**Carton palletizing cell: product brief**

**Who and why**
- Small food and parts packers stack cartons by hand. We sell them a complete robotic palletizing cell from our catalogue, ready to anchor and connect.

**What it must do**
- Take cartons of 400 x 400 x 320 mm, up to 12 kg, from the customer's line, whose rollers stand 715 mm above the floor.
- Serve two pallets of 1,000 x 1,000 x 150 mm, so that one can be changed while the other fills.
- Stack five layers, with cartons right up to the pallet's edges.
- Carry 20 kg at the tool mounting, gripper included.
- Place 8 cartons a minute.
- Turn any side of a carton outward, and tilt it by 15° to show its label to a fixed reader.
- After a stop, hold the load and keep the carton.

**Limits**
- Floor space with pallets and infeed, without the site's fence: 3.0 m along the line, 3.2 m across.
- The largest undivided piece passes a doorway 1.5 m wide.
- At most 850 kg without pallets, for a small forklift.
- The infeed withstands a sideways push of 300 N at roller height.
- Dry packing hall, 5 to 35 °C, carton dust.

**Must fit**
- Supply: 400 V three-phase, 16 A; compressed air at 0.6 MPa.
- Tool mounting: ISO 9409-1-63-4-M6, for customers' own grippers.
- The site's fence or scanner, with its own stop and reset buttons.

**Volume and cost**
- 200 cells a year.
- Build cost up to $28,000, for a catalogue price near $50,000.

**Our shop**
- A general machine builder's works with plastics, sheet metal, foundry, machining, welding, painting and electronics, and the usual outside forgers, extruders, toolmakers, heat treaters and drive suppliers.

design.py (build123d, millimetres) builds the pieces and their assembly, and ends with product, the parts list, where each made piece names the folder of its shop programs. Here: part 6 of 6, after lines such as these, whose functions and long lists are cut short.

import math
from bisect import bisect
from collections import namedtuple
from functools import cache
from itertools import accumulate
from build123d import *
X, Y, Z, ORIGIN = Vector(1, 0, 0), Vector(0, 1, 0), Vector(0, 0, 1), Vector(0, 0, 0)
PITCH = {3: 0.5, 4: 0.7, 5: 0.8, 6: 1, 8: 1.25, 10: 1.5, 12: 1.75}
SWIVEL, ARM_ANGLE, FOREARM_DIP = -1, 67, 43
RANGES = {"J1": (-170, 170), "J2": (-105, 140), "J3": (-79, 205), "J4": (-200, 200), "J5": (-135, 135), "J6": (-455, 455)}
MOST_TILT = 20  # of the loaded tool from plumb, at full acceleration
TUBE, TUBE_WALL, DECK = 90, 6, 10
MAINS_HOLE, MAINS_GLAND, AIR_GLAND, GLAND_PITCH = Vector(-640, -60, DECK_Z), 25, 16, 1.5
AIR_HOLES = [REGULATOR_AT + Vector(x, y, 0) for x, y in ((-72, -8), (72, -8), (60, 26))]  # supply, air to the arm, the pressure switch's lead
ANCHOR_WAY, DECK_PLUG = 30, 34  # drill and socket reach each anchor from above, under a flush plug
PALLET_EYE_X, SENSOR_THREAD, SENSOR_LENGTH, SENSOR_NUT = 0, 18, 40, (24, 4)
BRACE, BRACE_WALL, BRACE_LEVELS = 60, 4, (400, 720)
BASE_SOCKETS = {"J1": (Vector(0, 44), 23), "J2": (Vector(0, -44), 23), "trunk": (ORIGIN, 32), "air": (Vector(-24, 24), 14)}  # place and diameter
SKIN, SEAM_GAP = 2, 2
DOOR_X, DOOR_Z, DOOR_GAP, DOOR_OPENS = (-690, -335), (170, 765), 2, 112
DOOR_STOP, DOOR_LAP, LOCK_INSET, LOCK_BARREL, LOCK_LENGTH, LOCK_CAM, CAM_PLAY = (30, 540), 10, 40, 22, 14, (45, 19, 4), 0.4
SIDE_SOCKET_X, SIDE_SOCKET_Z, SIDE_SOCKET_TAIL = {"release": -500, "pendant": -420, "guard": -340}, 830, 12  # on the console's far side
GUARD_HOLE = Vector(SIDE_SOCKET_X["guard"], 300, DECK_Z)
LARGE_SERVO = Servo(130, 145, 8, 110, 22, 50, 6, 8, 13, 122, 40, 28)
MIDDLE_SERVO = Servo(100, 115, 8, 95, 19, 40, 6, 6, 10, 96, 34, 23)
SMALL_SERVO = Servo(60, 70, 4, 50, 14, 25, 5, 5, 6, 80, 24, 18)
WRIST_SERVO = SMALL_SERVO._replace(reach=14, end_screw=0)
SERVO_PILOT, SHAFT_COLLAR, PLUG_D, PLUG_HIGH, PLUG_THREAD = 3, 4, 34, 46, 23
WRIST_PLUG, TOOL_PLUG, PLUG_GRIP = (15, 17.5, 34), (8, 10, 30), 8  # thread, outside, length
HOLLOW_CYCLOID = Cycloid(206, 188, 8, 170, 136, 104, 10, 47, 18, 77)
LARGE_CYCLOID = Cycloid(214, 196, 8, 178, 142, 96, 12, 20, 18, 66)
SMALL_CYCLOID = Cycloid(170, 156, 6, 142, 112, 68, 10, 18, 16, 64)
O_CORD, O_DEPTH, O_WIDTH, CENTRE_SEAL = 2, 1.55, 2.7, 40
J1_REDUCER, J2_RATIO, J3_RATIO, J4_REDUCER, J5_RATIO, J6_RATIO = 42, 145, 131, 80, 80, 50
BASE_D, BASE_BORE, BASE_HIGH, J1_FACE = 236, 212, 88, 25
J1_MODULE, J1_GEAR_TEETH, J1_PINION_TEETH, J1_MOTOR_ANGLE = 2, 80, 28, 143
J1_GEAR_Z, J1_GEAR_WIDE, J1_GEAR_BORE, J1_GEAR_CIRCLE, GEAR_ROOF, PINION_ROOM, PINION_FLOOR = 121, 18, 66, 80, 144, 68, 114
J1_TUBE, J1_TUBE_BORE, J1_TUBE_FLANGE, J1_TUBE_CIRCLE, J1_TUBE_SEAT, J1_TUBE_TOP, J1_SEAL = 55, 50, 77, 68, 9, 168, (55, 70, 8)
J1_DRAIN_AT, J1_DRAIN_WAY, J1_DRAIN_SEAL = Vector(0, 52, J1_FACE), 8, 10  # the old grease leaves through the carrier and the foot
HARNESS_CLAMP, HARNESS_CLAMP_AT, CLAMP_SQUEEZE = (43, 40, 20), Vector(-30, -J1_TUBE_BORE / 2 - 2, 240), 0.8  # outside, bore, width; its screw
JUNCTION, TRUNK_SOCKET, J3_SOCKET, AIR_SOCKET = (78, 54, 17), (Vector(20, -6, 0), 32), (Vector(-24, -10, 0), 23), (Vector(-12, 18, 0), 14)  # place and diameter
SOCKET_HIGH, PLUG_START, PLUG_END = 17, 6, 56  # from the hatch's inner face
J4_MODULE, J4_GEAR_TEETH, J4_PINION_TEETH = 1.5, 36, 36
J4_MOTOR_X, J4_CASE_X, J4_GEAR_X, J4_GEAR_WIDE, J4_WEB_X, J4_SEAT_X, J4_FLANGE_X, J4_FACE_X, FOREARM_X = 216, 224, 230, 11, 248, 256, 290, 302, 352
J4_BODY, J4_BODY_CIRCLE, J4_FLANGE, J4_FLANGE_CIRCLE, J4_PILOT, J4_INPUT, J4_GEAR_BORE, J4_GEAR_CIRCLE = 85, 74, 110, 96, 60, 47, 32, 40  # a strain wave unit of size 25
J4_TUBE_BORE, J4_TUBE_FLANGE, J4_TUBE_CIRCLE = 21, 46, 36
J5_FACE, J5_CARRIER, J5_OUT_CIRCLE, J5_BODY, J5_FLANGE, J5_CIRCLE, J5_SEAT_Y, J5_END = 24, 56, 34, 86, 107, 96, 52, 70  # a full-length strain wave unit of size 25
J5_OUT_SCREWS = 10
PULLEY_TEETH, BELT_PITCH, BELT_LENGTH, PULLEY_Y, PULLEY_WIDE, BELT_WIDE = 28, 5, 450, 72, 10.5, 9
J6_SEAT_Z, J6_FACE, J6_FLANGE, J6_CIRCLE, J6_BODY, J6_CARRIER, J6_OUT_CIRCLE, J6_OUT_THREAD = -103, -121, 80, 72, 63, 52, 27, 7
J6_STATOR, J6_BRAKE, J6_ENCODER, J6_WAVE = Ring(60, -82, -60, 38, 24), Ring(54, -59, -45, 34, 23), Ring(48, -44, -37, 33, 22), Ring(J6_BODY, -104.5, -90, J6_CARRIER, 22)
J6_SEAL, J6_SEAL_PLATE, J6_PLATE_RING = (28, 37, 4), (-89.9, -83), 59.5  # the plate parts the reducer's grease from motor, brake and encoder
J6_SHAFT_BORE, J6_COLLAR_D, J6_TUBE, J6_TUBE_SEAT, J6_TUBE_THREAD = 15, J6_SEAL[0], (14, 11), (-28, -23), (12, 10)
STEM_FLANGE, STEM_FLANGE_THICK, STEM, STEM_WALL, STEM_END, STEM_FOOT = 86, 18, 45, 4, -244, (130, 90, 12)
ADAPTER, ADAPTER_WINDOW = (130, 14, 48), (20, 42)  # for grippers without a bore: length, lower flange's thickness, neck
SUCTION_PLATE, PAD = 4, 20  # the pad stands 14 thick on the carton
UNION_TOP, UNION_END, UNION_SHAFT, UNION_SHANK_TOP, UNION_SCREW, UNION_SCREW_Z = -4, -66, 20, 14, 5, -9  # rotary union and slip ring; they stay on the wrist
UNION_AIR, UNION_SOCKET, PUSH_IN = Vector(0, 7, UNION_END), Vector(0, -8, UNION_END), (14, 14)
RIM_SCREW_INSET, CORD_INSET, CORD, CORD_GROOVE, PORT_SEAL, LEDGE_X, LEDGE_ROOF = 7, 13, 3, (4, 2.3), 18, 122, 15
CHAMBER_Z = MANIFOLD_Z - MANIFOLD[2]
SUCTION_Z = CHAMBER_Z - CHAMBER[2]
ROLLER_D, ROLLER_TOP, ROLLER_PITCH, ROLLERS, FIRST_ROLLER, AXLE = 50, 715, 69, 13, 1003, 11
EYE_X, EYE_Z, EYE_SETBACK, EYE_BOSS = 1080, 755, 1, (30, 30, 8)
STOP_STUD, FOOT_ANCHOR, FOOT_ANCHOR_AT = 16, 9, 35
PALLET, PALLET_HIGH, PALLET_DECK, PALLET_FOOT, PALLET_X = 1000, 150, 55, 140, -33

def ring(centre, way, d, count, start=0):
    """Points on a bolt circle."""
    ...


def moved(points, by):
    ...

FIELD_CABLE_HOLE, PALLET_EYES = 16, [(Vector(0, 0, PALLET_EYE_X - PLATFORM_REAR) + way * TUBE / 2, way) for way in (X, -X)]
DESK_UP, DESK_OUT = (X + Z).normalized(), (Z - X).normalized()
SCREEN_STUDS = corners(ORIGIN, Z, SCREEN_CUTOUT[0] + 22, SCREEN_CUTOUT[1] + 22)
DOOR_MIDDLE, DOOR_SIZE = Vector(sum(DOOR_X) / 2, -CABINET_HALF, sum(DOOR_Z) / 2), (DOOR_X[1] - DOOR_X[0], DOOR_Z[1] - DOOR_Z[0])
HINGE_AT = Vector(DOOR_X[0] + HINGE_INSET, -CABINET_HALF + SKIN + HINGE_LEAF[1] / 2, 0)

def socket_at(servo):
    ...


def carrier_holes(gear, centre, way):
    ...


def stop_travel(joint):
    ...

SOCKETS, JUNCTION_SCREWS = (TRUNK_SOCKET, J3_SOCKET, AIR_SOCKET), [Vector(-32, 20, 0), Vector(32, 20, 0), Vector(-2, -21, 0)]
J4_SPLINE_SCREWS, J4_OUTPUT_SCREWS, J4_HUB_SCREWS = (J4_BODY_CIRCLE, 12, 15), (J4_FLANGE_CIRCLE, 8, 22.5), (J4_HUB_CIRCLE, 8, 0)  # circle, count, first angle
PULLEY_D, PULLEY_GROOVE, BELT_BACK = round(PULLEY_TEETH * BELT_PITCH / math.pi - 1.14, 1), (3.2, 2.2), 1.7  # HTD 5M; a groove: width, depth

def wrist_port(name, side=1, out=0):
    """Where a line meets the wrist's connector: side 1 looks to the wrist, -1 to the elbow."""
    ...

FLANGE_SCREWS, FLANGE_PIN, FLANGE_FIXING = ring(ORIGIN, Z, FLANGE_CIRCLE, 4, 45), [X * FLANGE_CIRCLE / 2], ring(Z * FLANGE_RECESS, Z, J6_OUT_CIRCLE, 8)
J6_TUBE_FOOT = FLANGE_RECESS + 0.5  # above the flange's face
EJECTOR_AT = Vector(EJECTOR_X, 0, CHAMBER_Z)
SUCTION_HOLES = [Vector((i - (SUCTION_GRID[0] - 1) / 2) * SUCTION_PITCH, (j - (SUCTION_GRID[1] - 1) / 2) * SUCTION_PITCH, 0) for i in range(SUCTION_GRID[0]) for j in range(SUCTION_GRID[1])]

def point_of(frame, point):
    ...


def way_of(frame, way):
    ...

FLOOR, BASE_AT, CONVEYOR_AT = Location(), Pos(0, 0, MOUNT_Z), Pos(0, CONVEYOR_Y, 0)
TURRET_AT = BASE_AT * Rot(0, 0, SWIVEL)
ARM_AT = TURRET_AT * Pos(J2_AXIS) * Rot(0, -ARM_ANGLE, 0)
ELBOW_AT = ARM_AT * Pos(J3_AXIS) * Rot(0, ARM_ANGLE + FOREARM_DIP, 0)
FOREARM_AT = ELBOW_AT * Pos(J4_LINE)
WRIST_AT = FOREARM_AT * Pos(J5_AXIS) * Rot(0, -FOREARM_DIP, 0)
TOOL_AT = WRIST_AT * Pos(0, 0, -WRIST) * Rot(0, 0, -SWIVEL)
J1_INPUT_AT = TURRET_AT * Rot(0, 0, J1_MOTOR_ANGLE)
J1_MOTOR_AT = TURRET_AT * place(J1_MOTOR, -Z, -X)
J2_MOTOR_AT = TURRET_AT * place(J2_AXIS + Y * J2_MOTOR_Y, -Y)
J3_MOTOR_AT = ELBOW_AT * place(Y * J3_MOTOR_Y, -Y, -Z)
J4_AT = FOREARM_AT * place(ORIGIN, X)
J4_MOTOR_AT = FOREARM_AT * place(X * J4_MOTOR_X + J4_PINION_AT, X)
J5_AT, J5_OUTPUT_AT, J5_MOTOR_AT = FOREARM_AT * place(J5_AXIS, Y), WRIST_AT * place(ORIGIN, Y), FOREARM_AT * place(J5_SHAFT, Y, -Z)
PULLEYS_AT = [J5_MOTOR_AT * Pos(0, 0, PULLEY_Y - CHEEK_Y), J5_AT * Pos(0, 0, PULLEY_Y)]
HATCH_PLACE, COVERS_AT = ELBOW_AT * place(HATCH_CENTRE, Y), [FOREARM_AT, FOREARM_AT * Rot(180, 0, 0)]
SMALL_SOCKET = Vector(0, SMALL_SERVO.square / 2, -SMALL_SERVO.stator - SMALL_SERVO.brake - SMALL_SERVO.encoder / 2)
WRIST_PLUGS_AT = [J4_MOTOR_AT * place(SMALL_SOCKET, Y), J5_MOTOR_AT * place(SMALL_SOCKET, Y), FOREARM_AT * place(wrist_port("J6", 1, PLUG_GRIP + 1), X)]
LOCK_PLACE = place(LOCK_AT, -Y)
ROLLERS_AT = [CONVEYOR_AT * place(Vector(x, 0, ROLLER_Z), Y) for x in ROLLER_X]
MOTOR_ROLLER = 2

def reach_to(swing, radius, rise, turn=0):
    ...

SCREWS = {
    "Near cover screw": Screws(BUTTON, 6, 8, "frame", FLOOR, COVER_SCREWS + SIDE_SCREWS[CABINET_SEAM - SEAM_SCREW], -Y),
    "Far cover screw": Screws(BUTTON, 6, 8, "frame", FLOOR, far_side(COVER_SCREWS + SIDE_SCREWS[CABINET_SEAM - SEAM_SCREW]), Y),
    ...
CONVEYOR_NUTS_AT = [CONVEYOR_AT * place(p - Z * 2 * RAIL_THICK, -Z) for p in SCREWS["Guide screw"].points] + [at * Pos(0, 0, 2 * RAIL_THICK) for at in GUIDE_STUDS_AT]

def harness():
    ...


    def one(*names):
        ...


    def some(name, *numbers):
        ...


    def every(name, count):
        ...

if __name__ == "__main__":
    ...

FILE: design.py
    def screws_of(*names):
        return [copy for name in names for copy in every(name, len(SCREWS[name].points))]

    def made(name, material, finish):
        return {name: {"folder": name.lower().replace(" ", "_"), "material": material, "finish": finish}}

    def bought(name, what, finish, grams=None, material="steel", threads=(), **more):
        return {name: {"bought": what, "finish": finish, "material": material, **({"grams": grams} if grams else {}), **({"threads": threads} if threads else {}), **more}}

    def threads(points, way, d, length, male=False, pitch=None):
        """Threads that start at points and run along way."""
        return [{"male": male, "d": d, "pitch": pitch or PITCH[d], "from": p, "to": p + way * length} for p in points]

    def small_socket(end, way, plug):
        return threads([end], -way, plug[0], PLUG_GRIP, True, 1)

    def ring_nut(d, at=ORIGIN, male=False):
        return threads([at + Z * PLUG_START], Z, d, SOCKET_HIGH - PLUG_START, male, 1)

    def servo_parts(name, what, servo, grams):
        socket = threads([socket_at(servo) + Y * 4], Y, PLUG_THREAD, 12, True, 1) if servo.square > SMALL_SERVO.square else ()
        end = threads([Z * servo.reach], -Z, servo.end_screw, 20) if servo.end_screw else ()
        return {**bought(f"{name} stator", what, MOTOR_BLACK, grams[0], threads=socket), **bought(f"{name} rotor", what, "steel", grams[1], threads=end),
                **bought(f"{name} brake", what, MOTOR_BLACK, grams[2]), **bought(f"{name} encoder", what, "#1c1c1e plastic", grams[3], "PBT-GF30", () if socket else small_socket(SMALL_SOCKET, Y, WRIST_PLUG))}

    def cycloid_parts(name, what, gear, grams, inlet="input gear", inlet_threads=()):
        return {**bought(f"{name} case", what, "blackened steel", grams[0]), **bought(f"{name} {inlet}", what, "steel", grams[2], threads=inlet_threads),
                **bought(f"{name} carrier", what, "steel", grams[1], threads=threads(carrier_holes(gear, ORIGIN, Z), Z, gear.out_screw, 24))}

    YELLOW, CREAM, CHARCOAL, WHITE, GREEN, MOTOR_BLACK = "#f3d233 paint", "#f2f1da paint", "#38393a paint", "#f1f1f1 paint", "#a2dba4 paint", "#252527 paint"
    TOOL_GREY, VENT_GREY, UNIT_GREY = "#b1b4ba paint", "#bbbac2 plastic", "#cfd2d4 plastic"
    S235, DC01, ALUMINIUM, A356, GEAR_STEEL, C45 = "mild steel S235", "steel DC01", "aluminium 6061-T6", "aluminium A356", "case-hardening steel 16MnCr5", "steel C45"
    J4_UNIT, J5_UNIT, J6_UNIT = (f"{kind} strain wave reducer, size {size}, {ratio}:1, {torque} N m mean, with crossed-roller and input bearings"
                                 for kind, size, ratio, torque in (("hollow high-torque", 25, J4_REDUCER, 113), ("high-torque", 25, J5_RATIO, 113), ("hollow high-torque", 17, J6_RATIO, 31)))
    J6_MOTOR, J6_HOLD, J6_SENSE = "frameless servo motor 60 x 22, 450 W 0.9 N m", "spring-applied brake 24 V 6 W 0.8 N m", "hollow batteryless multi-turn encoder 17 bit"
    M22, QUARTER_TURN = dict(d=22, pitch=1), "quarter-turn lock 22 mm with friction spring"
    UNION = "rotary union for one air line, with slip ring of six ways, 24 V 2 A, flying leads, push-in fitting and M8 socket"
    J4_BALLS, J5_BALLS = "sealed ball bearing 61818 C2, 90 x 115 x 13", "sealed ball bearing 61807, 35 x 47 x 7"

    # The A356 castings are poured here and go out to a heat treater for T6 before they are machined
    # All sheet is deburred and rounded at its edges between laser and press brake
    pieces = {}
    for names, material, finish in (
            (("Front tube", "Long tube", "Cross tube", "Wing tube", "Deck", "Pedestal leg", "Pedestal brace", "Gusset", "Seam post", "Front post", "Top plate", "Connector plate", "Pallet pad"), S235, CHARCOAL),
            (("Front cover", "Top cover", "Console back", "Door side", "Plain side", "Console top", "Door", "Door stop"), DC01, CREAM),
            (("J2 clamp ring", "J3 clamp ring", "J2 stop arc", "J3 stop arc", "J2 stop dog", "J3 stop dog"), C45, "blackened steel"), (("Brake board",), "FR4", "green plastic"),
            (("J1 stop arc",), "alloy steel 42CrMo4", "blackened steel"), (("J1 stop block",), "structural steel S355", "blackened steel"),
            (("Base",), "cast iron", YELLOW), (("Turret",), "ductile iron", YELLOW), (("Lower arm", "Elbow housing", "Forearm", "Fork"), A356, YELLOW),
            (("J4 gear case", "Wrist body", "Elbow hatch"), ALUMINIUM, YELLOW), (("J2 cap", "J3 cap"), "PA12", YELLOW), (("Cheek cover",), "PC-ABS", YELLOW), (("J4 motor plate", "J4 hub", "J6 seal plate", "Tool adapter"), ALUMINIUM, "aluminium"),
            (("J1 centre gear", "J1 pinion", "J4 gear", "J4 pinion"), GEAR_STEEL, "steel"), (("J1 cable tube", "Trunnion", "J6 shaft", "Tool flange"), C45, "blackened steel"),
            (("Back plate", "J5 motor plate"), S235, "zinc steel"), (("J4 cable tube",), "acetal (POM)", "white plastic"), (("J6 guard tube",), "stainless steel 304", "stainless steel"),
            (("Stem flange", "Stem tube", "Stem foot"), ALUMINIUM, MOTOR_BLACK), (("Manifold", "Chamber", "Suction plate"), ALUMINIUM, TOOL_GREY), (("Foam pad",), "foam", "#a4a7ad foam"),
            (("Stand leg", "Leg nut", "Leg cap", "Long brace", "Cross brace", "Near rail", "Far rail"), S235, WHITE), (("Near guide", "Far guide", "End stop"), DC01, GREEN), (("Sensor boss",), S235, GREEN)):
        for name in names:
            pieces |= made(name, material, finish)
    pieces["Long tube"]["threads"] = [thread for mouth, way in PALLET_EYES for thread in threads([mouth], -way, SENSOR_THREAD, TUBE_WALL, pitch=1)]
    pieces["Sensor boss"]["threads"] = threads([ORIGIN], Z, SENSOR_THREAD, EYE_BOSS[2], pitch=1)
    pieces["Tool adapter"]["threads"] = threads(moved(FLANGE_SCREWS, Z * -ADAPTER[0]), Z, 6, ADAPTER[1]) + threads([Vector(-STEM_FLANGE / 2, 0, UNION_SCREW_Z)], X, UNION_SCREW, 20)
    pieces["J6 guard tube"]["threads"] = threads([ORIGIN], Z, *J6_TUBE_THREAD, pitch=1)
    pieces["Deck"]["threads"] = threads([MAINS_HOLE], -Z, MAINS_GLAND, DECK, pitch=GLAND_PITCH) + threads([*AIR_HOLES, GUARD_HOLE], -Z, AIR_GLAND, DECK, pitch=GLAND_PITCH)
    for entry in (
            *[{name: {"bought": f"{s.standard} M{s.size}x{s.length}", "finish": "blackened steel"}} for name, s in SCREWS.items()],
            {"Foot dowel": {"bought": "ISO2338 8x24"}, "Dowel": {"bought": "ISO2338 6x20"}, "Screen nut": {"bought": "ISO4032 M4"}, "Lock nut": {"bought": "ISO4032 M12"}, "Standoff": {"bought": "STANDOFF M3x12"}},
            {"Conveyor nut": {"bought": "ISO7040 M6"}, "Earth nut": {"bought": "ISO7040 M6"}, "Earth stud": {"bought": "STUD M6x12", "finish": CREAM}, "Guide stud": {"bought": f"STUD M6x{STOP_STUD}"}},
            {"Nose dowel": {"bought": "ISO2338 6x20"}, "Plate dowel": {"bought": "ISO2338 4x12"}, "Wrist dowel": {"bought": "ISO2338 6x12"}},
            bought("Harness clamp", f"P-clip {HARNESS_CLAMP[1]} x {HARNESS_CLAMP[2]}", "zinc steel", 45), bought("Clamp insert", "slit cable insert 40 mm, ways 16, 11, 11 and 8", "black rubber", 28, "rubber NBR"),
            bought("Cleat", "flanged spacer 6.4 x 9 x 22", "zinc steel", 7),
            bought("Deck plug", f"flush blanking plug {DECK_PLUG} mm", "#38393a rubber", 6, "rubber NBR"), bought("Roof seal", "self-adhesive closed-cell strip 18 x 3", "black foam", 4, "foam"),
            bought("Door seal", "self-adhesive lip seal, 1900 long", "#f2f1da rubber", 35, "rubber EPDM"),
            bought("Union housing", UNION, "aluminium", 130, "aluminium", small_socket(UNION_SOCKET - Z * (PLUG_GRIP + 1), -Z, TOOL_PLUG)),
            bought("Union shaft", UNION, "steel", 80, threads=threads([Z * J6_TUBE_FOOT], Z, J6_TUBE_THREAD[0], UNION_SHANK_TOP - J6_TUBE_FOOT, True, 1)),
            *[bought(f"{name} gland", f"cable gland M{d} x {GLAND_PITCH}", "steel", grams, "brass", threads([ORIGIN], -Z, d, 9, True, GLAND_PITCH)) for name, d, grams in (("Mains", MAINS_GLAND, 55), ("Air", AIR_GLAND, 25), ("Guard", AIR_GLAND, 25))],
            bought("Earth bar", "earth terminal bar, six ways", "brass", 150, "brass"), bought("Earth lug", "ring terminal M6", "steel", 2, "copper"),
            {f"J6 {side} ring": {"bought": "BEARING 6804"} for side in ("inner", "outer")},
            *[bought(f"{name} {side} ring", what, "steel", grams) for name, what, grams in (("J4", J4_BALLS, 140), ("J5", J5_BALLS, 15)) for side in ("inner", "outer")],
            {name: {"bought": f"ORING {d}x{O_CORD}"} for name, d in (("Case O-ring", HOLLOW_CYCLOID.case), ("J2 case O-ring", LARGE_CYCLOID.case), ("Motor O-ring", LARGE_SERVO.pilot), ("J3 case O-ring", SMALL_CYCLOID.case), ("J3 motor O-ring", MIDDLE_SERVO.pilot),
                                                                      ("Centre O-ring", CENTRE_SEAL), ("Port O-ring", PORT_SEAL), ("Tube O-ring", J1_TUBE), ("Drain O-ring", J1_DRAIN_SEAL), ("J6 O-ring", J6_PLATE_RING))},
            *[bought(name, "concealed weld-on pivot hinge", CREAM, 45, S235) for name in ("Frame leaf", "Door leaf")],
            bought("Lock housing", QUARTER_TURN, CREAM, 25, "zinc", threads([ORIGIN], -Z, LOCK_BARREL, 11, True, 1.5)),
            bought("Lock insert", QUARTER_TURN, CREAM, 15, "zinc", threads([Z * (0.2 - LOCK_LENGTH - LOCK_CAM[2])], Z, 6, 10)),
            bought("Housing nut", "thin nut M22 x 1.5", "zinc steel", 10, threads=threads([ORIGIN], Z, LOCK_BARREL, 5, pitch=1.5)), bought("Lock cam", "cranked cam 45 for a quarter-turn lock", "zinc steel", 35),
            bought("Exit filter", "exit filter for a 125 mm cut-out", VENT_GREY, 250, "ABS V0"), bought("Filter fan", "filter fan 24 V 8 W for a 125 mm cut-out", VENT_GREY, 700, "ABS V0"),
            bought("Screen", "10 inch touch panel 24 V 12 W", "#c3c3c6 plastic", 1300, "PC-ABS V0", threads(SCREEN_STUDS, -Z, 4, 10, True)),
            bought("Start button", "lit dome button 22 mm, start", "#35b032 plastic", 70, "PC", threads([ORIGIN], -Z, length=16, male=True, **M22)),
            bought("Stop button", "latching dome button 22 mm, emergency stop", "#c8141e plastic", 70, "PC", threads([ORIGIN], -Z, length=16, male=True, **M22)),
            bought("Contact block", "two-channel contact block 24 V 6 A", "black plastic", 50, "PA6 V0", threads([Z * -SKIN], -Z, length=18, **M22)),
            bought("Isolator plate", "lockable isolator operator 22 mm", "#f2c500 plastic", 50, "PA6 V0", threads([ORIGIN], -Z, length=16, male=True, **M22)),
            bought("Isolator handle", "lockable isolator operator 22 mm", "#c8141e plastic", 30, "PA6 V0"),
            bought("Isolator switch", "three-pole isolator switch 400 V 25 A", UNIT_GREY, 200, "PA6 V0", threads([Z * -SKIN], -Z, length=18, **M22)),
            bought("Large drive", "servo drive 400 V 3 kW, 9 A rated, 27 A peak, safe torque off", "#3c4046 plastic", 2700, "PC-ABS V0"),
            bought("Middle drive", "servo drive 400 V 1.5 kW, 5 A rated, 14 A peak, safe torque off", "#3c4046 plastic", 1800, "PC-ABS V0"),
            bought("Small drive", "servo drive 400 V 750 W, 2.6 A rated, 7.5 A peak, safe torque off", "#3c4046 plastic", 1100, "PC-ABS V0"),
            bought("Mains filter", "three-phase mains filter 400 V 16 A", "zinc steel", 1100), bought("Braking resistor", "braking resistor 50 ohm 300 W with thermal switch", "aluminium", 600, "aluminium"),
            bought("Buffer module", "capacitor buffer 24 V 10 A for 2 s, with mains failure signal", "aluminium", 800, "aluminium"),
            bought("Release box", "brake release box 24 V with key switch, six two-pole hold-to-run buttons, magnet back and 5 m coiled lead", "#f2c500 plastic", 600, "PC-ABS V0"),
            bought("Pendant", "teach pendant 24 V 8 W with mode key, enabling switch, stop button, magnet back and 5 m coiled lead", "#3c4046 plastic", 1100, "PC-ABS V0"),
            bought("Side socket", "keyed M23 panel socket, 19 ways, 24 V 8 A", "steel", 60, "brass", ring_nut(PLUG_THREAD, male=True) + threads([ORIGIN], -Z, LOCK_BARREL, SIDE_SOCKET_TAIL, True, 1.5)),
            bought("Side plug", "keyed M23 plug, 19 ways, 24 V 8 A, with cord grip", MOTOR_BLACK, 100, "zinc", ring_nut(PLUG_THREAD)),
            bought("Air regulator", "filter regulator G1/4 with lockable shut-off valve and pressure switch", UNIT_GREY, 350, "aluminium"), bought("DIN rail", "rail EN 60715 35 x 7.5", "zinc steel", 80),
            *[bought(name, what, finish, grams, "PC-ABS V0") for name, what, finish, grams in (
                ("Controller", "six-axis motion controller 24 V 25 W, rail clip", "#3c4046 plastic", 800), ("PLC", "PLC 24 V 10 W with motor roller output, rail clip", UNIT_GREY, 400),
                ("Safety relay", "configurable safety relay 24 V PL e, with eight two-channel inputs, instant and delayed outputs, rail clip", "#f2c500 plastic", 350), ("Release battery", "battery unit 24 V 0.8 Ah with charger and fuse, rail clip", UNIT_GREY, 900),
                ("Breaker", "three-pole circuit breaker 400 V 16 A, rail clip", "white plastic", 350), ("Contactor", "contactor 400 V 18 A, coil 24 V, mirror contact, rail clip", UNIT_GREY, 400),
                ("Power supply", "power supply 400 V to 24 V 20 A, fused outputs, rail clip", "aluminium", 1100))],
            bought("Base connector", "bulkhead connector block 400 V 30 A, three keyed sockets and a push-in air fitting", "#7d8287 paint", 450, "aluminium",
                   [thread for name, (at, d) in BASE_SOCKETS.items() if name != "air" for thread in ring_nut(d, at, True)]),
            bought("Junction", "bulkhead connector block 400 V 16 A, two keyed sockets and a push-in air fitting", "black plastic", 190, "PA6 V0",
                   threads(JUNCTION_SCREWS, -Z, 4, 11) + [thread for at, d in SOCKETS[:2] for thread in ring_nut(d, at, True)]),
            *[bought(name, f"keyed M{d} hybrid plug 400 V {amps} A, with cord grip", MOTOR_BLACK, grams, "zinc", ring_nut(d))
              for name, d, amps, grams in (("Trunk plug", TRUNK_SOCKET[1], 16, 160), ("J3 lead plug", PLUG_THREAD, 16, 100), ("Base plug", PLUG_THREAD, 30, 100))],
            bought("Wrist connector", "connector holder with keyed M15 hybrid socket 400 V 8 A, M8 socket and push-in reducer 8 to 6", "black plastic", 70, "PA6 V0",
                   [thread for name, size in (("J6", WRIST_PLUG), ("tool", TOOL_PLUG)) for thread in small_socket(wrist_port(name, 1, PLUG_GRIP + 1), X, size)]),
            *[bought(name, what, "black plastic", grams, "PA6 V0", threads([ORIGIN], -Z, size[0], PLUG_GRIP, pitch=1))
              for name, what, size, grams in (("Wrist plug", "keyed M15 hybrid plug 400 V 8 A", WRIST_PLUG, 20), ("Tool plug", "keyed M8 plug, six ways, 24 V 2 A", TOOL_PLUG, 6))],
            bought("J6 lead block", "connector block 400 V 8 A, three keyed sockets", "black plastic", 6, "PA6 V0"),
            bought("Motor plug", "keyed M23 hybrid angle plug 400 V 30 A", MOTOR_BLACK, 130, "zinc", threads([Z * 4], Z, PLUG_THREAD, 12, pitch=1)),
            bought("Conduit", "rigid conduit 16 mm, 660 long", "black plastic", 55, "PVC"), bought("Tube grommet", "grommet 18 mm", "black rubber", 2, "rubber NBR"),
            bought("Cap sleeve", "spacer sleeve 6.4 x 9 x 25", "zinc steel", 6), bought("J2 cap sleeve", "spacer sleeve 10.5 x 14 x 25", "zinc steel", 13),
            bought("Trunnion liner", "snap bushing 28 x 30", "black plastic", 3, "PA6"),
            bought("Deck grommet", "grommet 40 mm", "black rubber", 6, "rubber NBR"), bought("Chamber seal", f"O-ring of {CORD} mm cord, 980 long", "black rubber", 9, "rubber NBR"),
            bought("Arm grommet", "split grommet 44 mm, two ways", "black rubber", 20, "rubber NBR"),
            servo_parts("Large", "AC servo motor 130 frame 400 V 3 kW 9.5 N m, with 24 V brake of 16 N m and batteryless multi-turn encoder", LARGE_SERVO, (7600, 3200, 2300, 400)),
            servo_parts("J3", "AC servo motor 100 frame 400 V 1.5 kW 4.8 N m, with 24 V brake of 8 N m and batteryless multi-turn encoder", MIDDLE_SERVO, (3400, 1400, 1100, 250)),
            servo_parts("J4", "AC servo motor 60 frame 400 V 600 W 1.91 N m, with 24 V brake of 2 N m and batteryless multi-turn encoder", SMALL_SERVO, (1050, 430, 300, 80)),
            servo_parts("J5", "short-shaft AC servo motor 60 frame 400 V 600 W 1.91 N m, with 24 V brake of 2 N m and batteryless multi-turn encoder", WRIST_SERVO, (1050, 420, 300, 80)),
            cycloid_parts("J1", f"hollow cycloidal reducer {J1_REDUCER}:1, 490 N m, with main bearings", HOLLOW_CYCLOID, (5400, 6900, 1200), "input", threads(ring(Z * (J1_GEAR_Z - J1_FACE), Z, J1_GEAR_CIRCLE, 6), -Z, 5, 14)),
            cycloid_parts("J2", f"cycloidal reducer {J2_RATIO}:1, 1100 N m, with main bearings", LARGE_CYCLOID, (5400, 7100, 400)),
            cycloid_parts("J3", f"cycloidal reducer {J3_RATIO}:1, 500 N m, with main bearings", SMALL_CYCLOID, (3250, 4050, 350)),
            bought("J4 spline", J4_UNIT, "steel", 700, threads=threads(ring(Z * J4_SEAT_X, Z, *J4_SPLINE_SCREWS), Z, 4, 12)),
            bought("J4 output", J4_UNIT, "blackened steel", 800, threads=threads(ring(Z * (J4_FACE_X + 3), Z, J4_TUBE_CIRCLE, 3), -Z, 3, 9)),
            bought("J4 wave generator", J4_UNIT, "steel", 500, threads=threads(ring(Z * (J4_GEAR_X + J4_GEAR_WIDE), Z, J4_GEAR_CIRCLE, 6), Z, 3, 8)),
            bought("J5 spline", J5_UNIT, "steel", 950), bought("J5 output", J5_UNIT, "blackened steel", 480, threads=threads(ring(Z * J5_FACE, Z, J5_OUT_CIRCLE, J5_OUT_SCREWS), Z, 5, 11)), bought("J5 wave generator", J5_UNIT, "steel", 270),
            bought("J6 spline", J6_UNIT, "steel", 320), bought("J6 output", J6_UNIT, "blackened steel", 170, threads=threads(ring(Z * J6_FACE, Z, J6_OUT_CIRCLE, 8), Z, 4, J6_OUT_THREAD)), bought("J6 wave generator", J6_UNIT, "steel", 150),
            *[bought(f"J6 input {side} ring", J6_UNIT, "steel", 9) for side in ("inner", "outer")],
            bought("J6 stator", J6_MOTOR, "copper", 260), bought("J6 magnet ring", J6_MOTOR, "steel", 110), bought("J6 brake", J6_HOLD, "blackened steel", 160), bought("J6 brake hub", J6_HOLD, "steel", 35),
            bought("J6 encoder", J6_SENSE, "green plastic", 12, "aluminium"), bought("J6 code ring", J6_SENSE, "steel", 12),
            bought("J1 lip seal", "shaft seal 55 x 70 x 8", "black rubber", 22, "rubber NBR"), bought("J4 lip seal", "shaft seal 25 x 35 x 7", "black rubber", 6, "rubber NBR"),
            bought("J6 lip seal", "shaft seal 28 x 37 x 4", "black rubber", 3, "rubber NBR"),
            bought("J1 end washer", "shaft end washer 8.4 x 28 x 5", "steel", 22), bought("J4 end washer", "shaft end washer 5.4 x 20 x 2", "steel", 5),
            bought("Pulley", f"toothed pulley HTD {BELT_PITCH}M, {PULLEY_TEETH} teeth, one flange, keyed bore 14", "aluminium", 33, "aluminium", threads([Vector(-SMALL_SERVO.shaft / 2, 0, PULLEY_WIDE / 2)], -X, 4, 12)),
            bought("J5 belt", f"toothed belt HTD {BELT_LENGTH}-{BELT_PITCH}M-{BELT_WIDE}", "black rubber", 15, "rubber CR"),
            bought("Ejector", "vacuum ejector 200 l/min at 0.5 MPa, with 24 V vacuum valve that is open without current, 24 V blow-off valve, check valve and vacuum switch", TOOL_GREY, 420, "aluminium"),
            bought("Levelling foot", "levelling foot M12 x 80, plate 90 with two holes", "#3a3a3a plastic", 220, threads=threads([Z * 32], Z, 12, 78, True)),
            bought("Roller", "grooved conveyor roller 50 x 430", "#464b48 paint", 850), bought("Roller axle", "grooved conveyor roller 50 x 430", "zinc steel", 400),
            bought("Motor roller", "grooved motor roller 50 x 430, 24 V 50 W, 3 N m", "#464b48 paint", 850), bought("Roller motor", "grooved motor roller 50 x 430, 24 V 50 W, 3 N m", "zinc steel", 1500),
            bought("Round belt", "round belt 4 mm", "#30343a rubber", 4, "TPU"),
            bought("Light sensor", "diffuse light sensor M18 24 V", "black plastic", 40, "PBT-GF30", threads([ORIGIN], Z, SENSOR_THREAD, SENSOR_LENGTH, True, 1)),
            bought("Sensor nut", "sensor nut M18 x 1", "steel", 6, threads=threads([ORIGIN], Z, SENSOR_THREAD, 4, pitch=1)),
            bought("Carton", "carton 400 x 400 x 320", "#f6c98a card", 650, "card", prop=True), bought("Pallet", "nine-foot pallet 1000 x 1000 x 150", "#2b7fd0 plastic", 9000, "HDPE", prop=True)):
        pieces |= entry

    rollers = every("Roller", ROLLERS - 1)
    rollers.insert(MOTOR_ROLLER, "Motor roller-1")
    roller_axles = every("Roller axle", ROLLERS - 1)
    roller_axles.insert(MOTOR_ROLLER, "Roller motor-1")
    roller_names = [f"roller {k + 1}" for k in range(ROLLERS)]
    bodies = {
        "frame": one("Deck"),
        "door": one("Door", "Filter fan", "Lock housing", "Housing nut", "Earth stud", "Earth lug", "Earth nut") + every("Door leaf", 2),
        "lock": one("Lock insert", "Lock cam"),
        "turret": one("Turret", "J1 case", "J1 lip seal", "J2 case", "J1 stop arc", "J2 stop arc", "Harness clamp", "Clamp insert", "Case O-ring", "J2 case O-ring")
                  + [c for name in ("Motor O-ring", "Large stator", "Large brake", "Large encoder", "Motor plug") for c in every(name, 2)],
        "J1 input": one("J1 input", "J1 centre gear"),
        "J1 rotor": one("Large rotor", "J1 pinion", "J1 end washer"),
        "J2 rotor": ["Large rotor-2", "J2 input gear-1"],
        "lower arm": one("Lower arm", "J2 carrier", "J3 carrier", "J2 clamp ring", "J3 clamp ring", "J2 cap", "J2 cap sleeve", "J3 cap", "Cap sleeve", "J2 stop dog", "J3 stop dog") + every("Arm grommet", 2) + every("Centre O-ring", 2),
        "elbow": one("Elbow housing", "J3 case", "J3 case O-ring", "J3 motor O-ring", "J3 stator", "J3 brake", "J3 encoder", "J3 stop arc", "Elbow hatch", "Junction", "Trunk plug", "J3 lead plug", "J4 gear case", "J4 motor plate",
                     "J4 lip seal", "J4 stator", "J4 brake", "J4 encoder", "J4 spline", "J4 outer ring", "Wrist plug") + ["Motor plug-3"] + every("Nose dowel", 2) + every("Plate dowel", 2),
        "J3 rotor": one("J3 rotor", "J3 input gear"),
        "J4 input": one("J4 wave generator", "J4 gear"),
        "J4 rotor": one("J4 rotor", "J4 pinion", "J4 end washer"),
        "forearm": one("Forearm", "J4 output", "J4 cable tube", "Fork", "J5 motor plate", "J5 stator", "J5 brake", "J5 encoder", "J5 belt", "J5 spline", "Trunnion", "Trunnion liner", "J5 inner ring",
                       "J4 hub", "J4 inner ring", "Wrist connector", "Tool plug") + some("Wrist plug", 2, 3) + every("Dowel", 2) + every("Cheek cover", 2),
        "J5 input": ["J5 wave generator-1", "Pulley-2"],
        "J5 rotor": one("J5 rotor", "Pulley"),
        "wrist": one("Wrist body", "J5 output", "J5 outer ring", "J6 outer ring", "J6 encoder", "J6 brake", "J6 stator", "J6 spline", "J6 guard tube", "Union shaft", "J6 lead block", "J6 seal plate", "J6 lip seal", "J6 O-ring", "Wrist dowel"),
        "J6 rotor": one("J6 shaft", "J6 inner ring", "J6 code ring", "J6 brake hub", "J6 magnet ring", "J6 wave generator", "J6 input inner ring"),
        # The carton hangs on the pad by vacuum; it is listed with the tool
        "tool": one("Tool flange", "J6 output", "J6 input outer ring", "Union housing", "Stem flange", "Stem tube", "Stem foot", "Manifold", "Chamber", "Chamber seal", "Port O-ring", "Suction plate", "Foam pad", "Ejector", "Carton") + ["Dowel-3", "Tool plug-2"],
        **{name: [copy] for name, copy in zip(roller_names, rollers)},
    }
    for name, s in SCREWS.items():
        bodies[s.body] += screws_of(name)

    def hinge(name, fixed_body, moving, frame, way, span=None, drawn=0):
        """A range is given from the joint's usual zero, and drawn is where the joint stands."""
        return {"name": name, "type": "hinge", "on": fixed_body, "moves": moving, "at": frame.position, "axis": way_of(frame, way), **({"range": [end - drawn for end in span]} if span else {})}

    def geared(follows, drive, ratio, first, second, unit=True):
        return {"follows": follows, "drive": drive, "ratio": ratio, "between": [first, second], **({"unit": True} if unit else {})}

    def put(copies, frame=FLOOR, way=Z, travel=400):
        return {"put": copies if isinstance(copies, list) else [copies], "from": way_of(frame, way), "travel": travel}

    def drive_in(*names):
        return [put(screws_of(name), SCREWS[name].frame, SCREWS[name].way, SCREWS[name].length + 5) for name in names]

    def drive_round(name, aside):
        """Screws that reach their holes from the side; aside gives each one's further moves."""
        s = SCREWS[name]
        return [{"put": [copy], "path": [way_of(s.frame, move) for move in (s.way * (s.length + 2), *aside(p))]} for copy, p in zip(screws_of(name), s.points)]

    def group(name, *steps):
        return {"group": name, "steps": [*steps]}

    def motor(name, k=1):
        return [f"{name} {part}-{k}" for part in ("stator", "rotor", "brake", "encoder")]

    def earthed(k, way):
        return [put(f"Earth stud-{k}", way=-way, travel=30), put(f"Earth lug-{k}", way=way, travel=30), put(f"Earth nut-{k}", way=way, travel=30)]

    def joined(how, *pairs):
        return [[a if "-" in a[-3:] else f"{a}-1", b if "-" in b[-3:] else f"{b}-1", how] for a, b in pairs]

    tubes = one("Front tube") + every("Long tube", 2) + every("Cross tube", 4) + every("Wing tube", 4)
    legs, posts, stand_legs = every("Pedestal leg", 4), every("Seam post", 2) + every("Front post", 2), every("Stand leg", 4)
    brace_legs = [(1, 3), (0, 1), (0, 2), (2, 3)] * len(BRACE_LEVELS)
    on_rails = [(copy, "DIN rail-1") for copy in one("Controller", "PLC", "Safety relay", "Release battery")] + [(copy, "DIN rail-2") for copy in one("Breaker") + every("Contactor", 2) + one("Power supply")]

    joins = (
        # fillet and stitch welds by MAG; the console and the stem by TIG
        joined("weld", *[(tube, "Deck") for tube in tubes], *[(tube, "Front tube") for tube in every("Long tube", 2) + some("Wing tube", 3, 4)],
               *[(cross, long) for cross in every("Cross tube", 4) for long in every("Long tube", 2)], *[(f"Wing tube-{k}", other) for k in (1, 2) for other in (f"Long tube-{k}", f"Wing tube-{k + 2}")],
               *[(upright, plate) for upright in legs + posts for plate in ("Deck", "Top plate")], *[(f"Pedestal brace-{k + 1}", legs[i]) for k, pair in enumerate(brace_legs) for i in pair],
               *[(f"Gusset-{k + 1}", other) for k in range(2) for other in (legs[k], "Deck")], *[("Connector plate", brace) for brace in some("Pedestal brace", 1, 3)],
               *[(plate, f"Long tube-{k // 3 + 1}") for k, plate in enumerate(every("Pallet pad", 6))], ("Sensor boss", "Far guide"),
               *[(side, other) for side in ("Door side", "Plain side") for other in ("Console back", "Console top")], ("Console top", "Console back"), ("Door stop", "Door side"),
               *[(leaf, "Door side") for leaf in every("Frame leaf", 2)], *[(leaf, "Door") for leaf in every("Door leaf", 2)], ("Stem tube", "Stem flange"), ("Stem tube", "Stem foot"),
               *[(f"{end}-{k}", f"Stand leg-{k}") for end in ("Leg nut", "Leg cap") for k in range(1, 5)], *[(f"Long brace-{k + 1}", stand_legs[k + i]) for k in range(2) for i in (0, 2)],
               *[(f"Cross brace-{k + 1}", stand_legs[k % 2 * 2 + i]) for k in range(4) for i in (0, 1)])
        + joined("press", *[(pin, "Top plate") for pin in every("Foot dowel", 2)], *[(pin, "Forearm") for pin in every("Dowel", 2)], ("Dowel-3", "Stem flange"), *[(copy, "Back plate") for copy in every("Standoff", 4)],
                 ("J1 lip seal", "Turret"), ("J4 lip seal", "J4 motor plate"), ("J5 outer ring", "Wrist body"),
                 *[(copy, "J6 shaft") for copy in ("J6 inner ring", "J6 code ring", "J6 brake hub", "J6 magnet ring")],
                 ("J6 lip seal", "J6 seal plate"), ("J4 inner ring", "J4 hub"), *[(pin, "Elbow housing") for pin in every("Nose dowel", 2)], *[(pin, "J4 gear case") for pin in every("Plate dowel", 2)], ("Wrist dowel", "Wrist body"),
                 *zip(every("Guide stud", 4), ("Near guide", "Near guide", "Far guide", "Far guide")), *[(copy, "Deck") for copy in every("Deck plug", 4)],
                 *zip(every("Earth stud", 3), ("Door", "Door side", "Front cover")), ("Deck grommet", "Deck"), *[(copy, "Lower arm") for copy in every("Arm grommet", 2)],
                 *[(f"Tube grommet-{k}", f"Long tube-{k}") for k in (1, 2)])
        # round seats with retaining compound, the stator with heat-conducting epoxy; pad and seals on their adhesive backs
        + joined("glue", ("Conduit", "Front tube"), ("Foam pad", "Suction plate"), ("Roof seal", "Top plate"), ("Door seal", "Door side"), ("J6 guard tube", "Wrist body"), ("J6 stator", "Wrist body"),
                 ("J6 wave generator", "J6 shaft"), ("J6 input inner ring", "J6 shaft"))
        + joined("snap", ("Exit filter", "Door side"), ("Filter fan", "Door"), ("Trunnion liner", "Trunnion")) + joined("clamp", *on_rails, ("Harness clamp", "Clamp insert"))
        + joined("magnet", ("Release box", "Plain side"), ("Pendant", "Plain side")))

    order = [
        group("platform", put("Front tube-1"), put(every("Long tube", 2)), put(every("Cross tube", 4)), put(some("Wing tube", 1, 2)), put(some("Wing tube", 3, 4)), put("Deck-1"),
              put(legs), put(some("Pedestal brace", 1, 2, 3, 4), travel=900), put("Connector plate-1", travel=700), put(some("Pedestal brace", 5, 6, 7, 8)), put(every("Gusset", 2), way=-X), put(posts), put("Top plate-1"),
              put(some("Pallet pad", 1, 2, 3), way=-Y), put(some("Pallet pad", 4, 5, 6), way=Y),
              *[{"put": [f"Tube grommet-{k + 1}"], "path": [Y * s * 30, Z * -200]} for k, s in enumerate((1, -1))]),
        put("@platform"), put(every("Deck plug", 4)), put("Conduit-1", way=X, travel=700), put(every("Foot dowel", 2)), put("Roof seal-1"), put(one("Mains gland", "Guard gland") + every("Air gland", 3)),
        {"put": ["Deck grommet-1"], "path": [Z * 30, X * 500]}, put("Earth lug-4"), put(every("Cleat", 2)), put("Air regulator-1"), *drive_in("Earth screw", "Cleat screw", "Regulator screw"),
        {"put": ["Base connector-1"], "path": [Z * 30, X * 500]}, *drive_in("Connector screw"),
        group("panel", put("Back plate-1"), put(every("Standoff", 4), way=Y), put(every("Large drive", 2) + every("Small drive", 3) + one("Middle drive", "Mains filter", "Braking resistor", "Earth bar", "Buffer module") + every("DIN rail", 2), way=-Y),
              *drive_in("Unit screw", "Rail screw"), *[put(copy, way=-X) for copy, _ in on_rails[::-1]], put("Brake board-1", way=-Y), *drive_in("Board screw")),
        put("@panel", way=-X, travel=700), *drive_in("Panel foot screw"), *drive_round("Panel post screw", lambda p: [Y * -250, X * -700]),
        group("console", put("Console back-1"), put("Door side-1", way=-Y), put("Plain side-1", way=Y), put("Console top-1"), put("Door-1", way=-Y),
              *[put([f"Frame leaf-{k}", f"Door leaf-{k}"], way=Y, travel=100) for k in (1, 2)], put("Door stop-1", way=Y, travel=100), {"put": ["Door seal-1"], "in_place": "threaded"}, put(one("Exit filter", "Filter fan"), way=-Y),
              put(one("Lock housing", "Lock insert"), way=-Y), put("Housing nut-1", way=Y, travel=100), put("Lock cam-1", way=Y, travel=100), *drive_in("Cam screw"),
              put("Screen-1", way=DESK_OUT), put(every("Screen nut", 4), way=-DESK_OUT, travel=20), put(one("Start button", "Stop button")), put(every("Contact block", 2), way=-Z, travel=30),
              put(one("Isolator plate", "Isolator handle"), way=-X), put("Isolator switch-1", way=X, travel=30), *earthed(1, Y), *earthed(2, Y),
              put(every("Side socket", 3), way=Y), put(some("Housing nut", 2, 3, 4), way=-Y, travel=30)),
        put("@console", way=-X, travel=800), put("Top cover-1"), *drive_in("Top cover screw"),
        group("arm",
              put("Turret-1"), put("J1 lip seal-1", way=-Z), put("Case O-ring-1", way=-Z),
              group("J1 reducer", put(one("J1 case", "J1 carrier", "J1 input")), put("J1 centre gear-1"), *drive_in("J1 gear screw")), put("@J1 reducer", way=-Z), *drive_in("J1 case screw"),
              put("J1 stop arc-1", way=-Z), *drive_in("J1 stop screw"), group("clamp", put("Harness clamp-1"), put("Clamp insert-1")), put("@clamp", TURRET_AT, Y), *drive_in("Harness clamp screw"),
              group("base", put("Base-1"), put("J1 stop block-1", way=-Z), put(["Drain O-ring-1", "Tube O-ring-2"]), *drive_in("J1 block screw", "J1 drain plug")),
              put("@base", way=-Z), *drive_in("J1 carrier screw"), put("Tube O-ring-1", way=-Z), put("J1 cable tube-1", way=-Z), *drive_in("J1 tube screw", "J1 grease plug"), put("Motor O-ring-1"),
              group("J1 motor", put(motor("Large")), put("J1 pinion-1", way=-Z), put("J1 end washer-1", way=-Z), *drive_in("J1 pinion screw")), put("@J1 motor"), *drive_in("J1 motor screw"), put("Motor plug-1", TURRET_AT, Y),
              put("J2 case O-ring-1", TURRET_AT, -Y), put(one("J2 case", "J2 carrier", "J2 input gear"), TURRET_AT, -Y), put("J2 stop arc-1", TURRET_AT, -Y), *drive_in("J2 case screw", "J2 stop screw"),
              put("Motor O-ring-2", TURRET_AT, Y), put(motor("Large", 2), TURRET_AT, Y), *drive_in("J2 motor screw", "J2 input screw"), put("Motor plug-2"),
              group("lower arm", put("Lower arm-1"), put(every("Centre O-ring", 2) + every("Arm grommet", 2) + one("J2 stop dog", "J3 stop dog"), ARM_AT, Y, 50), *drive_in("J2 dog screw", "J3 dog screw")),
              put("@lower arm", ARM_AT, -Y), put("J2 clamp ring-1", ARM_AT, -Y), *drive_in("J2 carrier screw", "J2 drain plug"), put("J2 cap-1", ARM_AT, -Y), put("J2 cap sleeve-1", ARM_AT, -Y), *drive_in("J2 cap screw"),
              group("elbow", put("Elbow housing-1"), put("J3 case O-ring-1", ELBOW_AT, -Y), put(one("J3 case", "J3 carrier", "J3 input gear"), ELBOW_AT, -Y), put("J3 stop arc-1", ELBOW_AT, -Y),
                    *drive_in("J3 case screw", "J3 stop screw", "Equipment plug"), put(every("Nose dowel", 2), ELBOW_AT, X),
                    put("J3 motor O-ring-1", ELBOW_AT, Y), put(motor("J3"), ELBOW_AT, Y), *drive_in("J3 motor screw", "J3 input screw", "J3 drain plug"), put("Motor plug-3", ELBOW_AT, X, 20)),
              put("@elbow", ARM_AT, Y), put("J3 clamp ring-1", ARM_AT, -Y), *drive_in("J3 carrier screw"), put("J3 cap-1", ARM_AT, -Y), put("Cap sleeve-1", ARM_AT, -Y), *drive_in("J3 cap screw"),
              group("forearm", put("J4 hub-1"), put(one("J4 inner ring", "J4 outer ring"), FOREARM_AT, X), put("Forearm-1", FOREARM_AT, X), *drive_in("J4 hub screw"),
                    group("J4 reducer", put(one("J4 spline", "J4 output", "J4 wave generator")), put("J4 cable tube-1", FOREARM_AT, X), *drive_in("J4 tube screw")), put("@J4 reducer", FOREARM_AT, -X), *drive_in("J4 output screw"),
                    put("J4 gear case-1", FOREARM_AT, -X), *drive_in("J4 spline screw", "J4 grease plug", "J4 drain plug"), put("J4 gear-1", FOREARM_AT, -X), *drive_in("J4 gear screw"), put(every("Plate dowel", 2), FOREARM_AT, -X),
                    group("J4 motor", put("J4 motor plate-1"), put("J4 lip seal-1", FOREARM_AT, -X), put(motor("J4"), FOREARM_AT, -X), *drive_in("J4 motor screw"),
                          put("J4 pinion-1", FOREARM_AT, X), put("J4 end washer-1", FOREARM_AT, X), *drive_in("J4 pinion screw")),
                    put("@J4 motor", FOREARM_AT, -X), *drive_in("J4 plate screw", "J4 through screw"), put("Wrist plug-1", WRIST_PLUGS_AT[0], travel=30)),
              put("@forearm", FOREARM_AT, X), *drive_round("Nose screw", lambda p: [X * 8, Y * p.Y * 6]),
              group("hatch", put("Elbow hatch-1"), put("Junction-1", HATCH_PLACE, -Z), *drive_in("Junction screw")), put("@hatch", ELBOW_AT, Y), *drive_in("Hatch screw"), put(one("Trunk plug", "J3 lead plug"), ELBOW_AT, Y),
              group("fork", put("Fork-1"), group("J5 motor", put(motor("J5")), put("J5 motor plate-1", FOREARM_AT, Y), *drive_in("J5 motor screw")), put("@J5 motor", FOREARM_AT, Y), *drive_in("J5 plate screw"),
                    put("Wrist plug-2", WRIST_PLUGS_AT[1], travel=30)),
              put(every("Dowel", 2), FOREARM_AT, X), put("@fork", FOREARM_AT, X), *drive_in("Fork screw"), put("Wrist connector-1", FOREARM_AT, -Y), *drive_in("Wrist connector screw"),
              group("wrist", put("Wrist body-1"), put("Wrist dowel-1", FOREARM_AT, Y), put("J6 encoder-1", way=-Z), *drive_in("J6 encoder screw"), put("J6 brake-1", way=-Z), *drive_in("J6 brake screw"), put("J6 stator-1", way=-Z),
                    group("J6 rotor", put("J6 shaft-1"), *[put(copy) for copy in one("J6 magnet ring", "J6 brake hub", "J6 code ring")], put(one("J6 inner ring", "J6 outer ring")),
                          group("J6 seal", put("J6 seal plate-1"), put(one("J6 lip seal", "J6 O-ring"), way=-Z)), put("@J6 seal", way=-Z),
                          put(one("J6 spline", "J6 output", "J6 wave generator", "J6 input inner ring", "J6 input outer ring"), way=-Z)),
                    put("@J6 rotor", way=-Z), *drive_in("J6 spline screw"), put("J6 guard tube-1", way=-Z), put("Tool flange-1", way=-Z), *drive_in("J6 output screw"), put(one("Union shaft", "Union housing"), way=-Z)),
              put("@wrist", FOREARM_AT, X), put(one("J5 spline", "J5 output", "J5 wave generator"), FOREARM_AT, Y), *drive_in("J5 spline screw", "J5 output screw"), put("J6 lead block-1", FOREARM_AT, -Y), *drive_in("Lead block screw"),
              put(one("J5 inner ring", "J5 outer ring"), FOREARM_AT, -Y), put("Trunnion-1", FOREARM_AT, -Y), *drive_in("Trunnion screw"), put("Trunnion liner-1", FOREARM_AT, -Y),

              {"put": ["Wrist plug-3", "Tool plug-1"], "path": [way_of(FOREARM_AT, move) for move in (X * (PLUG_GRIP + 1), Y * -100)]},
              put("Pulley-1", FOREARM_AT, Y), put("Motor pulley screw-1", PULLEYS_AT[0], -X, PULLEY_D / 2), put("J5 belt-1", FOREARM_AT, Y),
              put("Pulley-2", FOREARM_AT, Y), put("Wrist pulley screw-1", PULLEYS_AT[1], -X, PULLEY_D / 2),
              put("Cheek cover-1", FOREARM_AT, Y), put("Cheek cover-2", FOREARM_AT, -Y), *drive_in("Belt cover screw", "Cable cover screw")),
        put("@arm"), *drive_round("Foot bolt", lambda p: [Vector(p.X, p.Y, 0) * 3]), {"put": [*every("Base plug", 2), "Trunk plug-2"], "path": [Z * 30, X * 500]},
        group("cover", put("Front cover-1"), *earthed(3, -X)), put("@cover", way=X, travel=700), *drive_in("Near cover screw", "Far cover screw"), put(every("Side plug", 3) + one("Release box", "Pendant"), way=Y, travel=100),
        group("stem", put("Stem foot-1"), put("Stem tube-1"), put("Stem flange-1"), put("Dowel-3")), put("Tool plug-2", way=-Z), put("@stem", way=-Z), *drive_in("Tool screw"), put("Union screw-1", TOOL_AT, -X, STEM_FLANGE / 2),
        group("gripper", put("Chamber-1"), put("Chamber seal-1", way=-Z), put("Port O-ring-1"), put("Suction plate-1", way=-Z), *drive_in("Suction plate screw"), put("Foam pad-1", way=-Z), put(one("Manifold", "Ejector")), *drive_in("Manifold screw"), *drive_round("Ejector screw", lambda p: [Y * p.Y * 5])),
        put("@gripper", way=-Z), *drive_in("Stem screw"),
        put("Tool adapter-1"), *drive_round("Adapter screw", lambda p: [Vector(p.X, p.Y, 0) * 6]),
        group("conveyor", put(stand_legs[0]), put(some("Cross brace", 1, 3), way=Y), put(stand_legs[1], way=Y), put(every("Long brace", 2), way=X), put(stand_legs[2:], way=X), put(some("Cross brace", 2, 4), way=X),
              put(every("Leg nut", 4), way=-Z), put(every("Leg cap", 4)),
              *[step for k in range(1, 5) for step in (group(f"foot {k}", put(f"Levelling foot-{k}"), put(f"Lock nut-{k}")), put(f"@foot {k}", way=-Z))],
              put("Near rail-1"), *[put([tube, shaft], way=Y, travel=600) for tube, shaft in zip(rollers, roller_axles)],
              *[{"put": [belt], "in_place": "threaded"} for belt in every("Round belt", ROLLERS - 1)], put("Far rail-1", way=Y), *drive_in("Stand screw"),
              group("near guide", put("Near guide-1"), put(some("Guide stud", 1, 2), way=Y)), group("far guide", put("Far guide-1"), put("Sensor boss-1", way=Y), put(some("Guide stud", 3, 4), way=-Y)),
              group("lane", put("End stop-1"), {"put": ["@near guide"], "path": [Y * 30, X * 100]}, {"put": ["@far guide"], "path": [Y * -30, X * 100]}), put("@lane"), *drive_in("Guide screw"),
              *[put(copy, at, travel=15) for copy, at in zip(every("Conveyor nut", len(CONVEYOR_NUTS_AT)), CONVEYOR_NUTS_AT)], put("Light sensor-1", way=Y), put("Sensor nut-1", way=Y)),
        put("@conveyor", way=X, travel=1500), put("Carton-1", way=X, travel=1200), *[put(copy, way=Y * s) for k, s in enumerate((-1, 1)) for copy in (f"Light sensor-{k + 2}", f"Sensor nut-{k + 2}", f"Pallet-{k + 1}")],
    ]

    drawn = {"J1": SWIVEL, "J2": 90 - ARM_ANGLE, "J3": 90 - ARM_ANGLE - FOREARM_DIP, "J4": 0, "J5": FOREARM_DIP - 90, "J6": -SWIVEL}
    axes = (("J1", "frame", "turret", BASE_AT, Z), ("J2", "turret", "lower arm", ARM_AT, Y), ("J3", "lower arm", "elbow", ELBOW_AT, -Y),
            ("J4", "elbow", "forearm", FOREARM_AT * Pos(X * FOREARM_X), X), ("J5", "forearm", "wrist", WRIST_AT, -Y), ("J6", "wrist", "tool", TOOL_AT, Z))

    product = {
        "name": "Carton palletizing cell with a six-axis arm",
        "yearly": 200,
        "pieces": pieces,
        "bodies": bodies,
        "joins": joins,
        "joints": [
            *[hinge(*axis, RANGES[axis[0]], drawn[axis[0]]) for axis in axes],
            hinge("J1 input", "turret", "J1 input", J1_INPUT_AT * Pos(0, 0, J1_GEAR_Z), Z), hinge("J1 rotor", "turret", "J1 rotor", J1_MOTOR_AT, -Z),
            hinge("J2 rotor", "turret", "J2 rotor", J2_MOTOR_AT, -Z), hinge("J3 rotor", "elbow", "J3 rotor", J3_MOTOR_AT, Z),
            hinge("J4 input", "elbow", "J4 input", J4_AT * Pos(0, 0, J4_SEAT_X), Z), hinge("J4 rotor", "elbow", "J4 rotor", J4_MOTOR_AT, Z),
            hinge("J5 input", "forearm", "J5 input", PULLEYS_AT[1], -Z), hinge("J5 rotor", "forearm", "J5 rotor", J5_MOTOR_AT, -Z),
            hinge("J6 rotor", "wrist", "J6 rotor", WRIST_AT * Pos(0, 0, J6_STATOR[2]), Z),
            {**hinge("door", "frame", "door", Pos(HINGE_AT + Z * DOOR_MIDDLE.Z), -Z, (0, DOOR_OPENS)), "holds_by": "hand", "after": {"lock": 90}},
            {**hinge("lock", "door", "lock", LOCK_PLACE, Z, (0, 90)), "holds_by": one("Lock insert", "Lock housing")},
            *[hinge(name, "frame", name, at, -Z) for name, at in zip(roller_names, ROLLERS_AT)],
        ],
        "stops": [{"joint": "door", "at": 0, "between": one("Door", "Door stop")}, {"joint": "door", "at": DOOR_OPENS, "between": one("Door", "Door seal")},
                  *[{"joint": "lock", "at": end, "between": one("Lock cam", "Lock housing")} for end in (0, 90)],
                  *[{"joint": joint, "at": end - drawn[joint], "between": one(f"{joint} stop arc", f"{joint} stop {other}")} for joint, other in (("J1", "block"), ("J2", "dog"), ("J3", "dog")) for end in stop_travel(joint)]],
        "bends": [one("Door seal", "Door")],
        "couples": [
            geared("J1 input", "J1", -J1_REDUCER, "J1 input-1", "J1 carrier-1"),
            geared("J1 rotor", "J1 input", -J1_GEAR_TEETH / J1_PINION_TEETH, "J1 pinion-1", "J1 centre gear-1", False),
            geared("J2 rotor", "J2", J2_RATIO, "J2 input gear-1", "J2 carrier-1"),
            geared("J3 rotor", "J3", -J3_RATIO, "J3 input gear-1", "J3 carrier-1"),
            geared("J4 input", "J4", -J4_REDUCER, "J4 wave generator-1", "J4 output-1"),
            geared("J4 rotor", "J4 input", -J4_GEAR_TEETH / J4_PINION_TEETH, "J4 pinion-1", "J4 gear-1", False),
            geared("J5 input", "J5", -J5_RATIO, "J5 wave generator-1", "J5 output-1"),
            {"follows": "J5 rotor", "drive": "J5 input", "between": ["Pulley-1", "Pulley-2"], "belt": "J5 belt-1"},
            geared("J6 rotor", "J6", -J6_RATIO, "J6 wave generator-1", "J6 output-1"),
            *[{"follows": roller_names[k], "drive": roller_names[near], "between": [rollers[k], rollers[near]], "belt": f"Round belt-{min(k, near) + 1}"}
              for k, near in [(k, k + 1) for k in reversed(range(MOTOR_ROLLER))] + [(k, k - 1) for k in range(MOTOR_ROLLER + 1, ROLLERS)]],
        ],
        # Rated and peak torques are the reducers' limits for mean and for repeated torque; each motor gives at least as much through its ratio.
        # Gripper and carton, 20 kg together, make 11.2 kg m about the wrist centre: 110 N m held level, which J4 and J5 bear, as do their brakes of 160 N m; at full stretch J3 then has 430 and J2 970.
        # At work the controller keeps the loaded tool within MOST_TILT of plumb and its path within 5 m/s2, in a stop and on mains loss too:
        # that asks at most 91 N m of J4 or J5, and J1's bearing carries 1600 N m of the 1764 that it may.
        "drives": [
            {"joint": "J1", "by": ["Large stator-1", "Large rotor-1"], "rated": 490, "peak": 1225, "speed": 197, "brake": True},
            {"joint": "J2", "by": ["Large stator-2", "Large rotor-2"], "rated": 1100, "peak": 2750, "speed": 190, "brake": True},
            {"joint": "J3", "by": ["J3 stator-1", "J3 rotor-1"], "rated": 500, "peak": 1250, "speed": 210, "brake": True},
            {"joint": "J4", "by": ["J4 stator-1", "J4 rotor-1"], "rated": 112, "peak": 178, "speed": 410, "brake": True},
            {"joint": "J5", "by": ["J5 stator-1", "J5 rotor-1"], "rated": 112, "peak": 178, "speed": 410, "brake": True},
            {"joint": "J6", "by": ["J6 stator-1", "J6 magnet ring-1"], "rated": 31, "peak": 44, "speed": 620, "brake": True},
            {"joint": roller_names[MOTOR_ROLLER], "by": ["Roller motor-1", "Motor roller-1"], "rated": 3, "peak": 5, "speed": 920, "brake": False},
        ],
        # The rated load stands on the gripper, where with the gripper's own weight it makes those 11.2 kg m.
        "tools": [{"on": "Chamber-1", "at": point_of(TOOL_AT, Z * CHAMBER_Z), "payload_kg": 20}],
        # 400 V three-phase, 16 A, 4 x 2.5 mm2 throughout: floor duct, gland, isolator, breaker, mains filter, two contactors in series, then from drive to drive.
        # The drives' DC links are joined by 2 x 2.5 mm2, so that all six brake into the resistor on drive 1. Its thermal switch lies in the return of both contactors' coils, and cuts the mains.
        # Earth: from the mains cable to the earth bar on the back plate; a wire each to deck, console, door and front cover, on bare metal; a core in each motor cable.
        # 24 V, 20 A from the power supply: controller, pendant, PLC, safety relay, the drives' logic, fan and release battery; through the PLC, screen, ejector valves, pressure switch and the light sensors for the carton and both pallets.
        # On mains loss the buffer module keeps that rail up and tells the controller, which brakes the arm on its path, on the energy of its own motion, before the brakes set.
        # Air at 0.6 MPa: floor duct, regulator outside the cabinet, base connector, junction, wrist connector, rotary union, ejector. The hose is 8 x 6, but for 0.6 m of 6 x 4 through J5 and J6; the ejector gets over 0.5 MPa.
        # J1 and J2 (27 A peak): large drives, base connector, an 11 mm hybrid cable each with power, brake and encoder lines. The encoders count turns without a battery.
        # J3 (14 A): middle drive; J4, J5 and J6 (2.6 A, 7.5 A peak): small drives; base connector, 16 mm trunk, junction in the elbow, then a hybrid cable each. J6's cable and the 4 mm tool cable part at the wrist connector;
        # the gripper's cable and hose part again under the union.
        # The controller switches the six brakes (3.7 A) in both poles by the brake board, which only the safety relay feeds, and reads both poles back before each start; a lead for each runs to the base connector.
        # The battery feeds only the release box outside, whose buttons put both its poles on one brake each at the base connector; its key opens the stop circuit first. Its lead lets the rescuer stand clear and watch the arm.
        # The stop buttons of console, pendant and guard open the safety relay. At once it cuts the motor roller's supply at the PLC and has the controller brake the arm on its path; 0.6 s later it drops the brake board's supply,
        # then both channels of each drive's safe torque off and both contactors. The vacuum stays on, without current too.
        # The guard's lead runs through the floor duct to the site's fence or scanner and to stop, reset and start buttons outside it; these are left out
        # The green button arms the reset for 20 s as the operator leaves; only the outside buttons reset, through the contactors' mirror contacts, and start the cycle.
        # With the pendant's key at "teach", its enabling switch stands in for the guard, and the tool moves at 250 mm/s at most.
        "cables": harness(),
        # The harness is drawn in as each link goes on, and the gears are greased last; neither has a step
        "order": order,
        # Four M12 floor anchors hold the platform, and two M8 each foot of the conveyor; they belong to the site. The pallets stand against their pads
        "mounted": tubes + every("Levelling foot", 4) + every("Pallet", 2),
        "stands": False,
        "show": [{"move": move, "seconds": seconds} for move, seconds in (
            (reach_to(0, 1165, 250), 0.7), (reach_to(-89, 1050, 100, 180), 1.4), (reach_to(-89, 1050, PALLET_HIGH + 3 - ROLLER_TOP, 180), 1), (reach_to(-89, 1050, 250, 180), 0.8),
            ({**reach_to(91, 1150, 300), "J4": MOST_TILT}, 2.2), ({**reach_to(0, 1165, 250), roller_names[MOTOR_ROLLER]: 720}, 1.4), (dict.fromkeys(reach_to(0, 1165, 0), 0), 0.7))],
        "spec": {"grams": 740000, "volts": 400, "watts": 6000, "mates": [["Tool flange-1", "PCD 63"]],
                 # 0.6 bar of vacuum, from a hole of the pad to the ejector; the carton shuts all the holes
                 "flows": [{"of": "air", "bar": 0.6, "in": point_of(TOOL_AT, SUCTION_HOLES[0] + Z * (SUCTION_Z - SUCTION_PLATE - 5)), "out": point_of(TOOL_AT, EJECTOR_AT + Z * 10), "bore": 0.8}]},
    }
